Subject: rotor for eight 50 mL tubes

Hello,

We build refrigerated floor centrifuges. Our laboratory customers want a fixed-angle rotor, with a lid, to pellet cells and precipitates in eight 50 mL tubes. We expect to sell 600 a year.

The tubes have round bottoms and measure 29 mm across and 104 mm long. The cap adds 3 mm, and a full tube weighs up to 70 g. Gloved fingers must be able to draw them. We need at least 40,000 g at the tube bottom. The drive stops at 20,000 rpm; there, yield strength must be at least 1.5 times the highest stress. Keep the rotor within 260 mm across and 170 mm tall, and under 9 kg with full tubes, because one person lifts it in.

The drive hub can't change. Its 34.925 mm shaft is straight for 70 mm. Above that a cone of 50° included angle narrows to 27.5 mm. On top stands a crown 11.5 mm high, which needs a 27.5 mm bore. Two opposite slots, cut to the crown's full height, take drivers 4 mm wide, 11 mm from the axis. The centre is tapped 3/8-16 UNC, 20 mm deep from the crown's top. Torque reaches 2 N·m.

Closing and fastening must be done by hand, with no more than 3 N·m. A rotor that isn't seated on the hub must refuse to fasten. If a tube weeps, the liquid must stay in the rotor. Lids tend to stick after a run that starts at 25 °C and ends at -10 °C; this one must not.

Runs span -10 to 40 °C. The rotor is washed with mild detergent and 70% ethanol, and autoclaved at 121 °C.

Aim for a works cost of about €900. We have a general machine shop, sheet-metal and welding bays and a spin-test pit. Outside firms cast, forge, mould plastics and rubber, lay up composites, heat-treat and coat for us.

Regards,
Product management, centrifuges

# The design

**What speed does to the rotor**

1. **Rating: 20,000 rpm.** With the tube bottoms at 108 mm radius, 40,000 g needs 18,200 rpm. I rate the rotor at the drive's limit, where the field is 0.108 × 2094² / 9.81 = 48,300 g.

2. **Loads.** A full tube has its middle at about 72 mm radius and pushes outwards with 0.07 × 0.072 × 2094² = 22 kN. The metal loads itself too: a plain bored disc 232 mm across reaches 0.83 × 2810 × 2094² × 0.116² = 138 MPa. Cavities and tubes add to that. I expect a peak near 145 MPa, but also check a coarse upper estimate of 260 MPa. Both need a spin test.

**Packing eight tubes round one hub**

3. **Angle: 34°.** At 45°, with the bottoms still at 108 mm, neighbouring cavities would break into each other at their mouths. Restoring the metal between them takes about 11 mm more radius, and stress then rises by about (127 / 116)², or 20%.

4. **Greatest radius: 108 mm.** The field alone would allow 90 mm, but the cavities converge upwards. At 108 mm about 7 mm of metal is left between their mouths. At 98 mm they would break into each other.

5. **Cavities.** The bore is 29.2 mm with a hemispherical floor, so a 29 mm tube has 0.2 mm of play and the floor follows its round bottom. The cavity is 95.8 mm deep. The tube stands 8 mm proud, and its cap adds 3 mm for the fingers.

**A body one person can lift**

6. **Outside shape.** A plain cylinder 232 mm across and 114 mm high would weigh about 4 kg more and break the limit. The outside is a cone parallel to the cavities, which leaves an even 6.4 mm beside them. There are 8 mm outside their lowest part and 7.4 mm beneath. The body weighs 6.6 kg.

7. **Material: aluminium 7075-T6.** Hardened as a whole billet it would yield at about 385 MPa, only 1.48 times the upper estimate. So the billet is roughed out first, to harden in thinner sections, and a sample from each batch must prove at least 390 MPa: 2.7 times the expected peak and 1.5 times the upper estimate. 6061-T6, at about 276 MPa, would have almost no margin on that figure. Cast aluminium, near 200 MPa, would miss the required 1.5 even at 145 MPa. In titanium the body alone would weigh 6.6 × 4.43 / 2.81 = 10.4 kg. A composite body would be lighter, but lay-up and its tooling work against the €900.

8. **Bowl and post in one piece.** A bolted-in post would need a joint and a seal in the stressed centre, above the drive hole. A 26 mm post left standing in the bowl has no joint to leak. The floor is square to the cavities, so each starts on a nearly square face. The trough round the post has a 5 mm root radius to keep stress there low.

**Seating on the hub, and refusing when not seated**

9. **Centring.** A cone cut in the body lands on the hub's cone. At 25° a side it does not lock itself (tan 25° = 0.47). Only an 8 mm land, 0.2 mm over the shaft, steadies the body lower down; the rest of the bore is relieved to 36.5 mm.

10. **Drive.** Two 3.5 × 20 mm coiled spring pins stand 22 mm apart in the ceiling of the drive hole, 8 mm in and 12 mm out. Each carries 2 / 0.022 = 91 N. Being springy, they spare the aluminium and can be renewed from below. The free end of a coiled pin stays slightly over its nominal size, so 4 mm pins would bind in slots made for 4 mm drivers. At 3.5 mm the free end is at most about 3.85 mm.

11. **Interlock.** If the pins rest on the crown, the body stands 11 mm high. The fastening screw has a plain nose 4.5 mm long, so its full thread starts 3.0 mm above the pin ends and cannot reach the hub's thread. A 2.5 mm nose would leave only 1.0 mm, with the thread's tapered start about level with the pin ends. On a seated rotor about 8 mm of thread engages.

**One knob for lid and rotor**

12. **Layout.** With a tie-down nut under a separate lid screw, the lid could be closed over a loose rotor. One knob on a central stem presses the lid on the body and the body on the hub. It also saves a handle.

13. **Force.** With a greased thread and a PTFE washer, the friction arms are about 1.0 and 1.7 mm. At 3 N·m the clamp is 3000 / 2.7 = 1.1 kN. The thread's 3.4° lead angle is well below its friction angle, so it holds.

14. **Finding the thread.** A sleeve on the stem enters the post's 15 mm bore. It is 10 mm inside when the stem's plain nose meets the hub.

**Keeping a leak in and letting the lid go**

15. **Seals.** A 120 × 2 ring in the rim is squeezed 21% axially. A 23 × 1.5 ring round the post is squeezed 16% and shuts the way to the drive hole. Both are EPDM, for steam. The rim overhangs the bowl and traps about 4.5 mL before liquid reaches the lid's lip.

16. **Vacuum.** Cooling from 25 to -10 °C drops the trapped air's pressure by 12%, which holds the lid down over the rim's 122 mm bore with about 140 N. A vent under the washer opens when the knob is slackened.

17. **Jacking.** After 2.5 turns of free play the sleeve meets the lid and lifts it off the post ring. About 4 mm of thread is then still in the hub, and the lid's lower edge passes the ring's middle after 2.4 mm. I estimate that ring's drag at 10 N greased and 42 N dry, below the body's 65 N, so the rotor stays put if the rim ring's grip adds less than 65 - 42 = 23 N. That grip must be measured after a cold run.

**Making 600 a year**

- **Body:** roughed out from forged, ultrasonically tested billet, hardened to T6 by an outside firm, turned a second time, then milled. A forging die would pay only at some thousands a year. The cavities are cut on a tilted indexing plate, so each needs a straight way in past rim and post; the post clears it by about 2 mm. Cone, land and crown bore are cut in one chucking. A flat ledge under the rim lets a dovetail cutter in. The body is then balanced, peened and hard anodised.
- **Lid:** turned from 7075-T6 bar, vent drilled, balanced, anodised.
- **Stem and sleeve:** turned from 303 stainless bar and passivated.
- **Knob and cap:** injection moulded in 30% glass-filled polypropylene, which takes steam. The knob is moulded over the stem and cored, which asks for 1° draft and a separate cap.
- **Washer:** cut from 1.5 mm PTFE sheet.
- **Bought:** two ISO 8750 pins and the two rings.

**Putting it together**

1. Drive the pins up into the ceiling until they bottom; check on every rotor that 12 mm stands out.
2. Grease the rings and stretch them into their grooves.
3. Weld the cap into the knob by ultrasound.
4. Slide washer and lid onto the stem.
5. Screw the sleeve against the stem's shoulder with threadlocker; check that the knob turns freely.
6. Fit the lid, check the balance on the rotor's own cone, spin-test and leak-test.

**Against the brief**

- Field of 40,000 g: met, 48,300 g at 20,000 rpm.
- Yield 1.5 times stress: not shown yet. The peak at the cavities must be calculated on the drawn body, then confirmed by the spin test; the 390 MPa that each batch must prove gives 2.7 on the expected peak and 390 / 260 = 1.5, with nothing to spare, on the upper estimate.
- 260 × 170 mm: met, 232 × 148 mm.
- Under 9 kg loaded: met, about 7.6 kg.
- Tubes and gloved fingers: fit met, with 0.2 mm of play; grip to be tested.
- Hub and its 2 N·m: cone, shaft and thread sizes met, as is the crown's, with a 27.5 mm bore 12.5 mm deep for its 11.5 mm; drive to be tested. The pins' free ends leave at least 4 - 3.85 = 0.15 mm of play beside a 4 mm driver's width; their fit in the slots must still be checked.
- Fastening within 3 N·m: to be tested; I expect 2.5 N·m.
- Refuses when unseated: to be tested; in nominal sizes the full thread stays 3.0 mm clear of the hub, and its tapered start 2.0 mm. This counts on the pins' depth, hence the check on every rotor.
- Weeping tube: to be tested. The vent is shut only by a pressed washer, which holds back splashes; the lid is not aerosol-tight.
- Lid free after a cold run: to be tested, with the jacking on its 4 mm of thread.
- Temperature, washing and steam: to be tested. Steam it with the lid off. Bleach and alkali attack the anodising.
- €900: not costed; our machining and the outside firms' work must be priced before release. Aluminium billet without a die, the one-piece bowl and the single knob serve it; the body's second turning works against it.

The drive cone should grow about 0.05 mm at speed and let the rotor settle slightly, so the spin test must include the knob's torque afterwards.

Tests that hold up release:

- Body's strength and the refusal when unseated: a burst or a loose rotor could hurt someone.
- Drive pins' fit in the slots: pins that bind may keep the rotor off its cone.

design.py (build123d, millimetres) builds the pieces and their assembly, and ends with product, the parts list, where each made piece names the folder of its shop programs. Its other words: bodies: what moves as one, the first standing still; joins: how the copies of a body hold; joints: a tree, each at 0 in the pose drawn; after: joints that move first; loose: taken away before the rest moves; stops: copies that meet at the end of a range; order: each copy with the way it comes from, and how far; show: about six seconds of the product at work; stands: false if it is held, hung or bolted down; mounted: what a wall, door or bench holds; spins: how it spins; tube: a soft hose that may be pinched shut; prop: only held or worked on; hosted: borne by the machine named in part_of; part_of: the larger machine; yearly: how many are made in a year; spec: the ratings, loads, sizes and flows of such a product.

FILE: design.py
"""Fixed-angle centrifuge rotor, 8 x 50 mL, with a single-knob lid."""
from math import cos, radians, sin, tan

from build123d import *


# Cavities, for round-bottom 29 x 104 high-speed tubes; the least radius is at the lip of a full tube
PLACES, ANGLE, R_MIN, R_MAX = 8, 34, 32, 108
CAVITY_D, CAVITY_LEAD, BALL_Z = 29.2, 0.5, 22
FLOOR_DROP = 7  # of the bowl's floor below the least radius, along the cavity: a tube stands 8 proud for the fingers
SIN, COS, TAN = sin(radians(ANGLE)), cos(radians(ANGLE)), tan(radians(ANGLE))
BALL_R = R_MAX - CAVITY_D / 2
CAVITY_L = (BALL_R - CAVITY_D / 2 * COS - R_MIN) / SIN - FLOOR_DROP
MOUTH_R, MOUTH_Z = BALL_R - CAVITY_L * SIN, BALL_Z + CAVITY_L * COS

# Body
BODY_R, BODY_H, COLLAR_R, COLLAR_H = 116, 114, 67.5, 16
BASE_ROUND, BAND_BLEND, COLLAR_BLEND, RIM_ROUND = 18, 10, 1, 2
RIM_BORE_R, RIM_LAND, RIM_CHAMFER = 61, 3.5, 0.4
LEDGE_R, UNDERCUT_ANGLE = 60.4, 8  # the floor ends in a flat under the overhanging rim, for a dovetail cutter
FLAT_Z, TROUGH_R = 87, 29.3
TROUGH_ROUND = 5
GLAND_R, GLAND_W, GLAND_DEPTH = 62, 2.7, 1.55  # groove of the rim ring, which is stretched 3% over its inner wall

# Centre post, in one with the body: it guides the sleeve and enters the lid's recess
POST_D, POST_Z, POST_BORE_D, POST_LEAD, POST_CHAMFER = 26, 111.5, 15, 2.2, 0.5
GROOVE_D, GROOVE_W, GROOVE_Z = 23.7, 2, 110.4  # of the post ring, whose drag stays under the body's weight even when dry
FOOT_R, FOOT_Z, FOOT_BLEND, FOOT_ROUND = 17, 96, 5, 2.3  # holds the drive pins, above the metal that spinning stretches

# Drive hole, for the centrifuge's 1 3/8 in hub with a cone and a slotted crown
HUB_D, CONE_ANGLE = 34.925, 25  # too steep to lock itself
PILOT_D, PILOT_Z, DRIVE_LEAD, DRIVE_BORE_D = HUB_D + 0.2, 12, 2, 36.5  # a short land steadies the body, the rest is relieved
CROWN_D, CONE_Z, CEILING_Z = 27.5, 75, 87.5
# A body whose pins rest on the crown stands too high for the stem's thread to catch
PIN_D, PIN_L, PIN_WALL, PIN_DEPTH, PIN_R = 3.5, 20, 0.65, 8, 11  # ISO 8750 coiled pins, which spare the aluminium; their free ends stay under 4

# Lid
LID_T, LIP_R, LIP_H = 4.5, RIM_BORE_R - 0.1, 3.5
BOSS_R, BOSS_H = 25.5, 3.5
RECESS_D, RECESS_DEPTH = POST_D + 0.2, 7.5
RUN_OUT_D, RUN_OUT_W = 27.5, 2  # at the floor of the recess
VENT_D, VENT_MOUTH_D, VENT_R, VENT_ANGLE = 2.4, 3, 16.7, -36  # shut by the washer while the knob is tight
BOSS_Z = -LIP_H - BOSS_H
RECESS_Z = BOSS_Z + RECESS_DEPTH
RIM_RING, POST_RING = (120, 2), (23, 1.5)  # bore and cord, free; squeezed 21 and 16% when fitted

# Washer and knob
WASHER_D, WASHER_T = 44, 1.5
KNOB_R, NECK_R, NECK_H, KNOB_RIM_Z, KNOB_H = 28.5, 21.5, 14, 25, 28
FIELD_R, FIELD_DEPTH, RIM_BAND = 18.3, 0.3, 1.3
RIBS, RIB_R, DRAFT = 60, 1, 1
POCKET_W, POCKET_DEPTH = 3.5, 9.5  # cored under the head
WELL_R, CORE_R, FLOOR_T, WEBS, WEB_T, CAP_T = 17.8, 12, 3.5, 6, 1.6, 2.5  # the neck is cored under the field, which is a cap
CAP_SHEAR = 0.3  # the weld's shear joint, on the diameter: the cap's band is so much over the pocket and melts into the gap round its pilot
DIMPLE_D, DIMPLE_DEPTH = 6, 0.8  # in the knob's core, takes the vestige of the cap's gate
LAND_W, LAND_H = 5, 0.3  # puts the whole thrust on the washer round the vent
CAP_Z = KNOB_H - FIELD_DEPTH - CAP_T
KNOB_Z = BODY_H + LID_T + WASHER_T

# Stem and sleeve; the thread is 3/8-16 UNC, as in the drive hub
THREAD_D, PITCH, STICK_OUT = 9.525, 25.4 / 16, 15
RELIEF_D, RELIEF_W = 7.5, 3.2
NOSE_D, NOSE_L = 7.5, 4.5  # keeps the full thread 3 above the pin ends
SHANK_D, SHOULDER_Z = 11, -WASHER_T - 0.3  # the washer rides here, trapped by the sleeve, which lifts it off the vent
HEAD_D, HEAD_Z, HEAD_H = 18.5, 4, 18  # knurled
SLEEVE_D, BARREL_L, JOURNAL_D, SLEEVE_CHAMFER = 14.3, 21.5, 12.7, 0.5
SLEEVE_STEP, SLEEVE_MOUTH = (11.5, 0.5), (10, 12)  # diameter and depth
END_PLAY = 2.5 * PITCH  # of the knob in the lid
JACK_LIFT = 2.75 * PITCH  # the rest of the thread in the hub, which lifts the lid off its rings
WASHER_HOLE_D, LID_HOLE_D = SHANK_D + 0.4, JOURNAL_D + 0.2
SLEEVE_Z = RECESS_Z - END_PLAY - BARREL_L - LID_T - WASHER_T
SLEEVE_L, TIP_Z = SHOULDER_Z - SLEEVE_Z, SLEEVE_Z - STICK_OUT

TUBE_D, TUBE_L, TUBE_WALL, PLUG_H = 28.8, 104, 1.2, 3
TUBE_TOP = TUBE_L + PLUG_H - TUBE_D / 2
TUBE_SINK = 0.1


def floor_z(r):
    """Height of the bowl's sloping floor, which is square to the cavities."""
    return MOUTH_Z + (r - MOUTH_R) * TAN


def on_cone(diameter):
    """Radius and height of a point on the drive cone."""
    return diameter / 2, CONE_Z - (diameter - CROWN_D) / 2 / tan(radians(CONE_ANGLE))


# Turned outlines: radius, height and, where a corner is rounded, its radius
COLLAR_Z = BODY_H - COLLAR_H
FLAT_R = TROUGH_R - (FLAT_Z - floor_z(TROUGH_R)) * TAN
BODY_OUTSIDE = [(COLLAR_R, BODY_H, RIM_ROUND), (COLLAR_R, COLLAR_Z, COLLAR_BLEND),
                (BODY_R, COLLAR_Z - (BODY_R - COLLAR_R) / TAN, BAND_BLEND), (BODY_R, 0, BASE_ROUND)]
BODY_PILOT = [(PILOT_D / 2 + DRIVE_LEAD, 0), (PILOT_D / 2, 2 * DRIVE_LEAD), (PILOT_D / 2, PILOT_Z)]
BODY_RELIEF = [(DRIVE_BORE_D / 2, PILOT_Z + 3), (*on_cone(DRIVE_BORE_D), 1)]
BODY_CROWN = [(CROWN_D / 2, CONE_Z), (CROWN_D / 2, CEILING_Z, 0.5)]
BODY_POST_BORE = [(POST_BORE_D / 2 + POST_LEAD, POST_Z), (POST_BORE_D / 2, POST_Z - POST_LEAD), (POST_BORE_D / 2, CEILING_Z)]
BODY_POST = [(POST_D / 2 - POST_CHAMFER, POST_Z), (POST_D / 2, POST_Z - POST_CHAMFER), (POST_D / 2, FOOT_Z + (FOOT_R - POST_D / 2) / TAN, FOOT_BLEND),
             (FOOT_R, FOOT_Z, FOOT_BLEND), (FOOT_R, FLAT_Z, FOOT_ROUND)]
BODY_TROUGH = [(FLAT_R, FLAT_Z, 1), (TROUGH_R, floor_z(TROUGH_R), TROUGH_ROUND)]
LEDGE_Z = floor_z(LEDGE_R)
BOWL_R = RIM_BORE_R + (BODY_H - RIM_LAND - LEDGE_Z) * tan(radians(UNDERCUT_ANGLE))
BODY_MOUTH = [(LEDGE_R, LEDGE_Z), (BOWL_R, LEDGE_Z), (RIM_BORE_R, BODY_H - RIM_LAND), (RIM_BORE_R, BODY_H - RIM_CHAMFER), (RIM_BORE_R + RIM_CHAMFER, BODY_H)]
BODY_GLAND = [(GLAND_R, BODY_H), (GLAND_R, BODY_H - GLAND_DEPTH), (GLAND_R + GLAND_W, BODY_H - GLAND_DEPTH), (GLAND_R + GLAND_W, BODY_H)]
LID_UNDERSIDE = [(BOSS_R, BOSS_Z), (BOSS_R + BOSS_H, -LIP_H, 0.5), (LIP_R, -LIP_H, 0.8), (LIP_R, 0, 0.5), (COLLAR_R, 0, 0.6)]
LID_EDGE = (COLLAR_R, LID_T, 1)
LID_RECESS = [(RECESS_D / 2 + 0.4, BOSS_Z), (RECESS_D / 2, BOSS_Z + 1.1), (RECESS_D / 2, RECESS_Z), (LID_HOLE_D / 2, RECESS_Z)]
STEM_THREAD = [(NOSE_D / 2, TIP_Z, 1.2), (NOSE_D / 2, TIP_Z + NOSE_L - 1), (THREAD_D / 2, TIP_Z + NOSE_L), (THREAD_D / 2, SHOULDER_Z)]
STEM_SHANK = [(SHANK_D / 2, SHOULDER_Z), (SHANK_D / 2, HEAD_Z, 0.8), (HEAD_D / 2, HEAD_Z, 0.5)]
STEM_HEAD = [(HEAD_D / 2, HEAD_Z + HEAD_H - 1), (HEAD_D / 2 - 1, HEAD_Z + HEAD_H)]
SLEEVE_BARREL = [(SLEEVE_D / 2 - SLEEVE_CHAMFER, 0), (SLEEVE_D / 2, SLEEVE_CHAMFER)]
SLEEVE_JOURNAL = [(JOURNAL_D / 2, SLEEVE_L), (JOURNAL_D / 2, BARREL_L, 0.25), (SLEEVE_D / 2, BARREL_L)]

ON_END = (Align.CENTER, Align.CENTER, Align.MIN)
CAVITY = Location((BALL_R, 0, BALL_Z), (0, -ANGLE, 0))
CAVITIES = [turn * CAVITY for turn in PolarLocations(0, PLACES)]
TUBES = [place * Pos(0, 0, -TUBE_SINK) for place in CAVITIES]
PINS = [Pos(side * PIN_R, 0, CEILING_Z) for side in (1, -1)]


def half_section(*corners):
    """The sketch of a turned shape, on the XZ plane."""
    with BuildSketch(Plane.XZ) as section:
        Polygon(*[corner[:2] for corner in corners], align=None)
        for r, z, *rounded in corners:
            if rounded:
                fillet(section.vertices().sort_by_distance((r, z, 0))[0], *rounded)
    return section.sketch


def groove(root_d, top, width):
    """What a grooving blade takes out of a shaft."""
    with BuildPart() as cut:
        revolve(half_section((root_d / 2, top), (root_d, top), (root_d, top - width), (root_d / 2, top - width)))
    return cut.part


def make_body():
    r, mouth_r = CAVITY_D / 2, CAVITY_D / 2 + CAVITY_LEAD
    with BuildPart() as cavity:
        revolve(half_section((0, 0), (r, 0), (r, CAVITY_L - CAVITY_LEAD), (mouth_r, CAVITY_L), (mouth_r, CAVITY_L + 3), (0, CAVITY_L + 3)))
        Sphere(r)
    with BuildPart() as body:
        revolve(half_section(*BODY_OUTSIDE, *BODY_PILOT, *BODY_RELIEF, *BODY_CROWN, *BODY_POST_BORE[::-1],
                             *BODY_POST, *BODY_TROUGH, *BODY_MOUTH, *BODY_GLAND))
        add(groove(GROOVE_D, GROOVE_Z, GROOVE_W), mode=Mode.SUBTRACT)
        with Locations(*CAVITIES):
            add(cavity.part, mode=Mode.SUBTRACT)
        with Locations(*PINS):
            Cylinder(PIN_D / 2, PIN_DEPTH, align=ON_END, mode=Mode.SUBTRACT)
    return body.part


def make_lid():
    with BuildPart() as lid:
        revolve(half_section(*LID_UNDERSIDE, LID_EDGE, (LID_HOLE_D / 2, LID_T), *LID_RECESS[::-1]))
        with Locations((0, 0, RECESS_Z - RUN_OUT_W)):
            Cylinder(RUN_OUT_D / 2, RUN_OUT_W, align=ON_END, mode=Mode.SUBTRACT)
        with Locations((0, 0, LID_T)), PolarLocations(VENT_R, 1, VENT_ANGLE):
            CounterSinkHole(VENT_D / 2, VENT_MOUTH_D / 2, counter_sink_angle=90)
    return lid.part


def make_washer():
    with BuildPart() as washer:
        Cylinder(WASHER_D / 2, WASHER_T, align=ON_END)
        Hole(WASHER_HOLE_D / 2)
    return washer.part


def make_stem():
    with BuildPart() as stem:
        revolve(half_section((0, TIP_Z), *STEM_THREAD, *STEM_SHANK, *STEM_HEAD, (0, HEAD_Z + HEAD_H)))
        add(groove(RELIEF_D, SHOULDER_Z, RELIEF_W), mode=Mode.SUBTRACT)
    return stem.part


def make_knob():
    lean = tan(radians(DRAFT))
    skirt_h, skirt_r = KNOB_RIM_Z - NECK_H, KNOB_R - RIB_R
    pocket_r, pocket_z = NECK_R + (NECK_H + POCKET_DEPTH) * lean, NECK_H + POCKET_DEPTH
    land_in, land_out = VENT_R - LAND_W / 2, VENT_R + LAND_W / 2
    with BuildPart() as knob:
        revolve(half_section(
            (0, LAND_H), (land_in - LAND_H, LAND_H), (land_in, 0), (land_out, 0), (land_out + LAND_H, LAND_H),
            (NECK_R, LAND_H, 0.4), (pocket_r, pocket_z, 1), (pocket_r + POCKET_W - 1, pocket_z, 1),
            (NECK_R + POCKET_W, NECK_H), (skirt_r - skirt_h * lean, NECK_H), (skirt_r, KNOB_RIM_Z),
            (KNOB_R, KNOB_RIM_Z), (KNOB_R - RIM_BAND * lean, KNOB_RIM_Z + RIM_BAND, 0.8),
            ((KNOB_R + FIELD_R) / 2, KNOB_H - 0.3, 30), (FIELD_R + FIELD_DEPTH, KNOB_H),
            (FIELD_R, KNOB_H - FIELD_DEPTH), (FIELD_R, CAP_Z),
            (DIMPLE_D / 2, CAP_Z), (DIMPLE_D / 2 - DIMPLE_DEPTH, CAP_Z - DIMPLE_DEPTH), (0, CAP_Z - DIMPLE_DEPTH)))
        with Locations((0, 0, NECK_H)), PolarLocations(skirt_r - 0.1, RIBS):
            Cone(RIB_R - skirt_h * lean, RIB_R, skirt_h, align=ON_END)
        with BuildSketch(Plane.XY.offset(CAP_Z)) as wells:
            Circle(WELL_R)
            Circle(CORE_R, mode=Mode.SUBTRACT)
            with PolarLocations((CORE_R + WELL_R) / 2, WEBS, 180 / WEBS):
                Rectangle(WELL_R - CORE_R + 2, WEB_T, mode=Mode.SUBTRACT)
            fillet(wells.vertices(), 1.2)
        extrude(amount=FLOOR_T - CAP_Z, taper=DRAFT, mode=Mode.SUBTRACT)
        fillet(knob.edges(Select.LAST).group_by(Axis.Z)[0], 0.7)
        add(make_stem(), mode=Mode.SUBTRACT)
    return knob.part


def make_knob_cap():
    with BuildPart() as cap:
        Cylinder(FIELD_R - CAP_SHEAR / 2, CAP_T / 2, align=ON_END)
        with Locations((0, 0, CAP_T / 2)):
            Cylinder(FIELD_R + CAP_SHEAR / 2, CAP_T / 2, align=ON_END)
    return cap.part


def make_sleeve():
    with BuildPart() as sleeve:
        revolve(half_section((0, 0), *SLEEVE_BARREL, *SLEEVE_JOURNAL[::-1], (0, SLEEVE_L)))
        Hole(THREAD_D / 2)
        for d, depth in (SLEEVE_STEP, SLEEVE_MOUTH):
            Hole(d / 2, depth)
    return sleeve.part


def make_tube():
    r, inner = TUBE_D / 2, TUBE_D / 2 - TUBE_WALL
    with BuildPart() as tube:
        revolve(half_section((0, -r), (r, -r, r - 0.01), (r, TUBE_TOP, 1), (0, TUBE_TOP),
                             (0, TUBE_TOP - PLUG_H), (inner, TUBE_TOP - PLUG_H), (inner, -inner, inner - 0.01), (0, -inner)))
    return tube.part


def make_ring(radius, cord):
    """An O-ring, stretched as it is fitted."""
    with BuildPart() as ring:
        Torus(radius, cord / 2)
    return ring.part


def make_pin():
    with BuildPart() as pin:
        Cylinder(PIN_D / 2, PIN_L, align=ON_END)
        chamfer(pin.edges().filter_by(GeomType.CIRCLE), 0.3)
        Hole(PIN_D / 2 - PIN_WALL)
    return pin.part


if __name__ == "__main__":
    pin, tube = make_pin(), make_tube()
    assembly = Compound(children=[
        Pos(0, 0, 0) * make_body(),  # Rotor body-1
        *[Pos(0, 0, PIN_DEPTH - PIN_L) * place * pin for place in PINS],  # Drive pin
        Pos(0, 0, BODY_H - GLAND_DEPTH / 2) * make_ring(GLAND_R + RIM_RING[1] / 2, RIM_RING[1]),  # Rim O-ring-1
        Pos(0, 0, GROOVE_Z - GROOVE_W / 2) * make_ring((GROOVE_D + RECESS_D) / 4, POST_RING[1]),  # Post O-ring-1
        Pos(0, 0, BODY_H) * make_lid(),  # Lid-1
        Pos(0, 0, BODY_H + LID_T) * make_washer(),  # Washer-1
        Pos(0, 0, KNOB_Z) * make_knob(),  # Knob-1
        Pos(0, 0, KNOB_Z + CAP_Z) * make_knob_cap(),  # Knob cap-1
        Pos(0, 0, KNOB_Z) * make_stem(),  # Stem-1
        Pos(0, 0, KNOB_Z + SLEEVE_Z) * make_sleeve(),  # Sleeve-1
        *[place * tube for place in TUBES],  # Tube
    ])

UP, DOWN, LID_LIFT, TUBE_DRAW = [0, 0, 1], [0, 0, -1], 180, 105
UNSCREW, JACK = round(360 * END_PLAY / PITCH), round(360 * JACK_LIFT / PITCH)
TUBE_AXES = [list(Plane(place).z_dir) for place in TUBES]
DRIVE_PINS = [f"Drive pin-{n + 1}" for n in range(len(PINS))]
OTHER_TUBES = [f"Tube-{n + 1}" for n in range(1, PLACES)]
KNOB_GRIP = [KNOB_R, 0, KNOB_Z + (NECK_H + KNOB_RIM_Z) / 2]
CAP_TOP, CAP_GRIP = [list((TUBES[0] * Pos(0, 0, TUBE_TOP - down)).position) for down in (0, 4)]
HUB_THREAD = "the drive hub's greased thread"
THRUST = [["Washer-1", "Lid-1"], HUB_THREAD, "the squeeze of the rim ring"]

product = {
    "name": "Fixed-angle centrifuge rotor, 8 x 50 mL",
    "yearly": 600,
    "part_of": "high-speed floor centrifuge",
    "pieces": {
        "Rotor body": {"folder": "body", "material": "aluminium 7075-T6", "finish": "#16171a anodised aluminium"},
        "Lid": {"folder": "lid", "material": "aluminium 7075-T6", "finish": "#1f4f8f anodised aluminium"},
        "Washer": {"folder": "washer", "material": "PTFE", "finish": "white plastic"},
        "Knob": {"folder": "knob", "material": "PP-GF30", "finish": "black plastic"},
        "Knob cap": {"folder": "knob_cap", "material": "PP-GF30", "finish": "black plastic"},
        "Stem": {"folder": "stem", "material": "stainless steel 303", "finish": "stainless steel",
                 "threads": [{"male": True, "d": THREAD_D, "pitch": PITCH, "from": [0, 0, TIP_Z + NOSE_L], "to": [0, 0, SHOULDER_Z - RELIEF_W]}]},
        "Sleeve": {"folder": "sleeve", "material": "stainless steel 303", "finish": "stainless steel",
                   "threads": [{"male": False, "d": THREAD_D, "pitch": PITCH, "from": [0, 0, SLEEVE_MOUTH[1]], "to": [0, 0, SLEEVE_L]}]},
        "Drive pin": {"bought": f"coiled spring pin ISO 8750 {PIN_D}x{PIN_L}", "material": "stainless spring steel 301", "finish": "stainless steel"},
        "Rim O-ring": {"bought": "ORING {}x{}".format(*RIM_RING), "material": "rubber EPDM", "finish": "black rubber"},
        "Post O-ring": {"bought": "ORING {}x{}".format(*POST_RING), "material": "rubber EPDM", "finish": "black rubber"},
        "Tube": {"bought": "round-bottom centrifuge tube 50 mL, 29 x 104, capped and filled", "material": "PP medical",
                 "finish": "white plastic", "grams": 70, "prop": True},
    },
    "bodies": {
        "rotor": ["Rotor body-1", *DRIVE_PINS, "Rim O-ring-1", "Post O-ring-1", *OTHER_TUBES],
        "lid": ["Lid-1"],
        "knob": ["Knob-1", "Knob cap-1", "Stem-1", "Sleeve-1", "Washer-1"],  # the washer floats 0.3 on the stem and is free to turn
        "tube": ["Tube-1"],  # the other seven come out in the same way, one at a time
    },
    "joins": [*[[name, "Rotor body-1", "press"] for name in DRIVE_PINS], *[[name, "Rotor body-1", "rests"] for name in OTHER_TUBES],
              ["Knob-1", "Stem-1", "overmould"], ["Knob cap-1", "Knob-1", "weld"],
              ["Sleeve-1", "Stem-1", "glue"]],  # glue is threadlocker on a tightened thread
    "joints": [
        {"name": "lid", "type": "slide", "on": "rotor", "moves": "lid", "at": [0, 0, BODY_H], "axis": UP, "range": [0, LID_LIFT],
         "loose": True, "after": {"knob": UNSCREW}},
        {"name": "knob", "type": "screw", "on": "lid", "moves": "knob", "at": [0, 0, KNOB_Z], "axis": UP, "pitch": PITCH,
         "range": [0, UNSCREW], "hosted": True},
        {"name": "tube", "type": "slide", "on": "rotor", "moves": "tube", "at": list(TUBES[0].position), "axis": TUBE_AXES[0],
         "range": [0, TUBE_DRAW], "loose": True, "after": {"knob": UNSCREW, "lid": LID_LIFT}},
    ],
    "stops": [{"joint": "knob", "at": 0, "between": ["Washer-1", "Lid-1"]}, {"joint": "knob", "at": UNSCREW, "between": ["Sleeve-1", "Lid-1"]},
              {"joint": "lid", "at": 0, "between": ["Lid-1", "Rotor body-1"]}],
    "spins": {"axis": UP, "at": [0, 0, CONE_Z]},
    "stands": False,  # at work it is tied down on the hub; off the machine it stands on its flat base
    "mounted": ["Rotor body-1"],  # its cone sits on the hub
    "order": [
        {"put": ["Rotor body-1"]},
        {"put": DRIVE_PINS, "from": DOWN, "travel": 100},
        {"put": ["Rim O-ring-1", "Post O-ring-1"], "from": UP, "travel": 10},
        *[{"put": [f"Tube-{n}"], "from": axis, "travel": 130} for n, axis in enumerate(TUBE_AXES, 1)],
        {"group": "lid", "steps": [
            {"put": ["Stem-1"]}, {"put": ["Knob-1"], "from": UP, "travel": 30},  # the knob is moulded in place
            {"put": ["Knob cap-1"], "from": UP, "travel": 10},
            {"put": ["Washer-1"], "from": DOWN, "travel": 50}, {"put": ["Lid-1"], "from": DOWN, "travel": 50},
            {"put": ["Sleeve-1"], "from": DOWN, "travel": 40}]},
        {"put": ["@lid"], "from": UP, "travel": 50},
    ],
    "show": [{"move": {"knob": UNSCREW}, "seconds": 0.8}, {"move": {"lid": LID_LIFT}, "seconds": 0.8}, {"move": {"tube": TUBE_DRAW}, "seconds": 0.7},
             {"move": {"tube": 0}, "seconds": 0.7}, {"move": {"lid": 0}, "seconds": 0.8}, {"move": {"knob": 0}, "seconds": 0.8},
             {"move": {"spin": 1440}, "seconds": 1.6}],
    "spec": {
        "size": [2 * BODY_R, 2 * BODY_R, KNOB_Z + KNOB_H], "rpm": 20000, "rcf": 48400, "range_c": [-10, 121],
        "wetted": ["Tube-1", "Rotor body-1", "Lid-1", "Washer-1", "Rim O-ring-1", "Post O-ring-1"],
        "meets": ["water", "ethanol", "autoclave"],
        "mates": [["Stem-1", "3/8-16"]],
        "loads": [{"joint": "knob", "newton_metres": 3}],
        "acts": [
            {"act": "lift", "mate": "drive hub", "from": 0, "to": 100, "grip": "Rotor body-1", "at": [BODY_R, 0, BALL_Z], "by": [],
             "curve": [[0, 0], [1, 72], [100, 72]], "source": "worked"},
            {"act": "tube into hole", "joint": "tube", "from": TUBE_DRAW, "to": 0, "grip": "Tube-1", "at": CAP_TOP, "hold": "Rotor body-1",
             "by": [["Tube-1", "Rotor body-1"]], "curve": [[TUBE_DRAW, -0.5], [0, -0.5]], "source": "worked"},
            # The hand lowers the lid until the stem meets the hub; from there the thread moves it, over the post ring and back
            {"act": "lid on", "joint": "lid", "from": LID_LIFT, "to": JACK_LIFT, "grip": "Knob-1", "at": KNOB_GRIP, "hold": "Rotor body-1",
             "by": [["Sleeve-1", "Rotor body-1"]], "curve": [[LID_LIFT, -4], [JACK_LIFT, -4]], "source": "worked"},
            {"act": "run the thread in", "mate": "drive hub", "from": JACK, "to": 0, "grip": "Knob-1", "at": KNOB_GRIP, "hold": "Rotor body-1",
             "by": [HUB_THREAD], "curve": [[JACK, 30], [0, 30]], "source": "worked"},
            {"act": "rotor fix", "joint": "knob", "from": UNSCREW, "to": 0, "grip": "Knob-1", "at": KNOB_GRIP, "hold": "Rotor body-1",
             "by": THRUST, "curve": [[UNSCREW, 30], [650, 30], [600, 50], [110, 50], [15, 1300], [0, 2500]], "source": "worked"},
            {"act": "rotor release", "joint": "knob", "from": 0, "to": UNSCREW, "grip": "Knob-1", "at": KNOB_GRIP, "hold": "Rotor body-1",
             "by": THRUST, "curve": [[0, 2000], [15, 950], [110, 30], [UNSCREW, 30]], "source": "worked"},
            {"act": "jack the lid", "mate": "drive hub", "from": 0, "to": JACK, "grip": "Knob-1", "at": KNOB_GRIP, "hold": "Rotor body-1",
             "by": [HUB_THREAD, "the post ring's drag, through the sleeve"], "curve": [[0, 55], [450, 55], [700, 35], [JACK, 35]], "source": "worked"},
            {"act": "lid off", "joint": "lid", "from": JACK_LIFT, "to": LID_LIFT, "grip": "Knob-1", "at": KNOB_GRIP, "hold": "Rotor body-1",
             "by": [["Sleeve-1", "Rotor body-1"]], "curve": [[JACK_LIFT, 4], [LID_LIFT, 4]], "source": "worked"},
            {"act": "tube from hole", "joint": "tube", "from": 0, "to": TUBE_DRAW, "grip": "Tube-1", "at": CAP_GRIP, "hold": "Rotor body-1",
             "by": [["Tube-1", "Rotor body-1"]], "curve": [[0, 0.7], [TUBE_DRAW, 0.7]], "source": "worked"},
        ],
    },
}
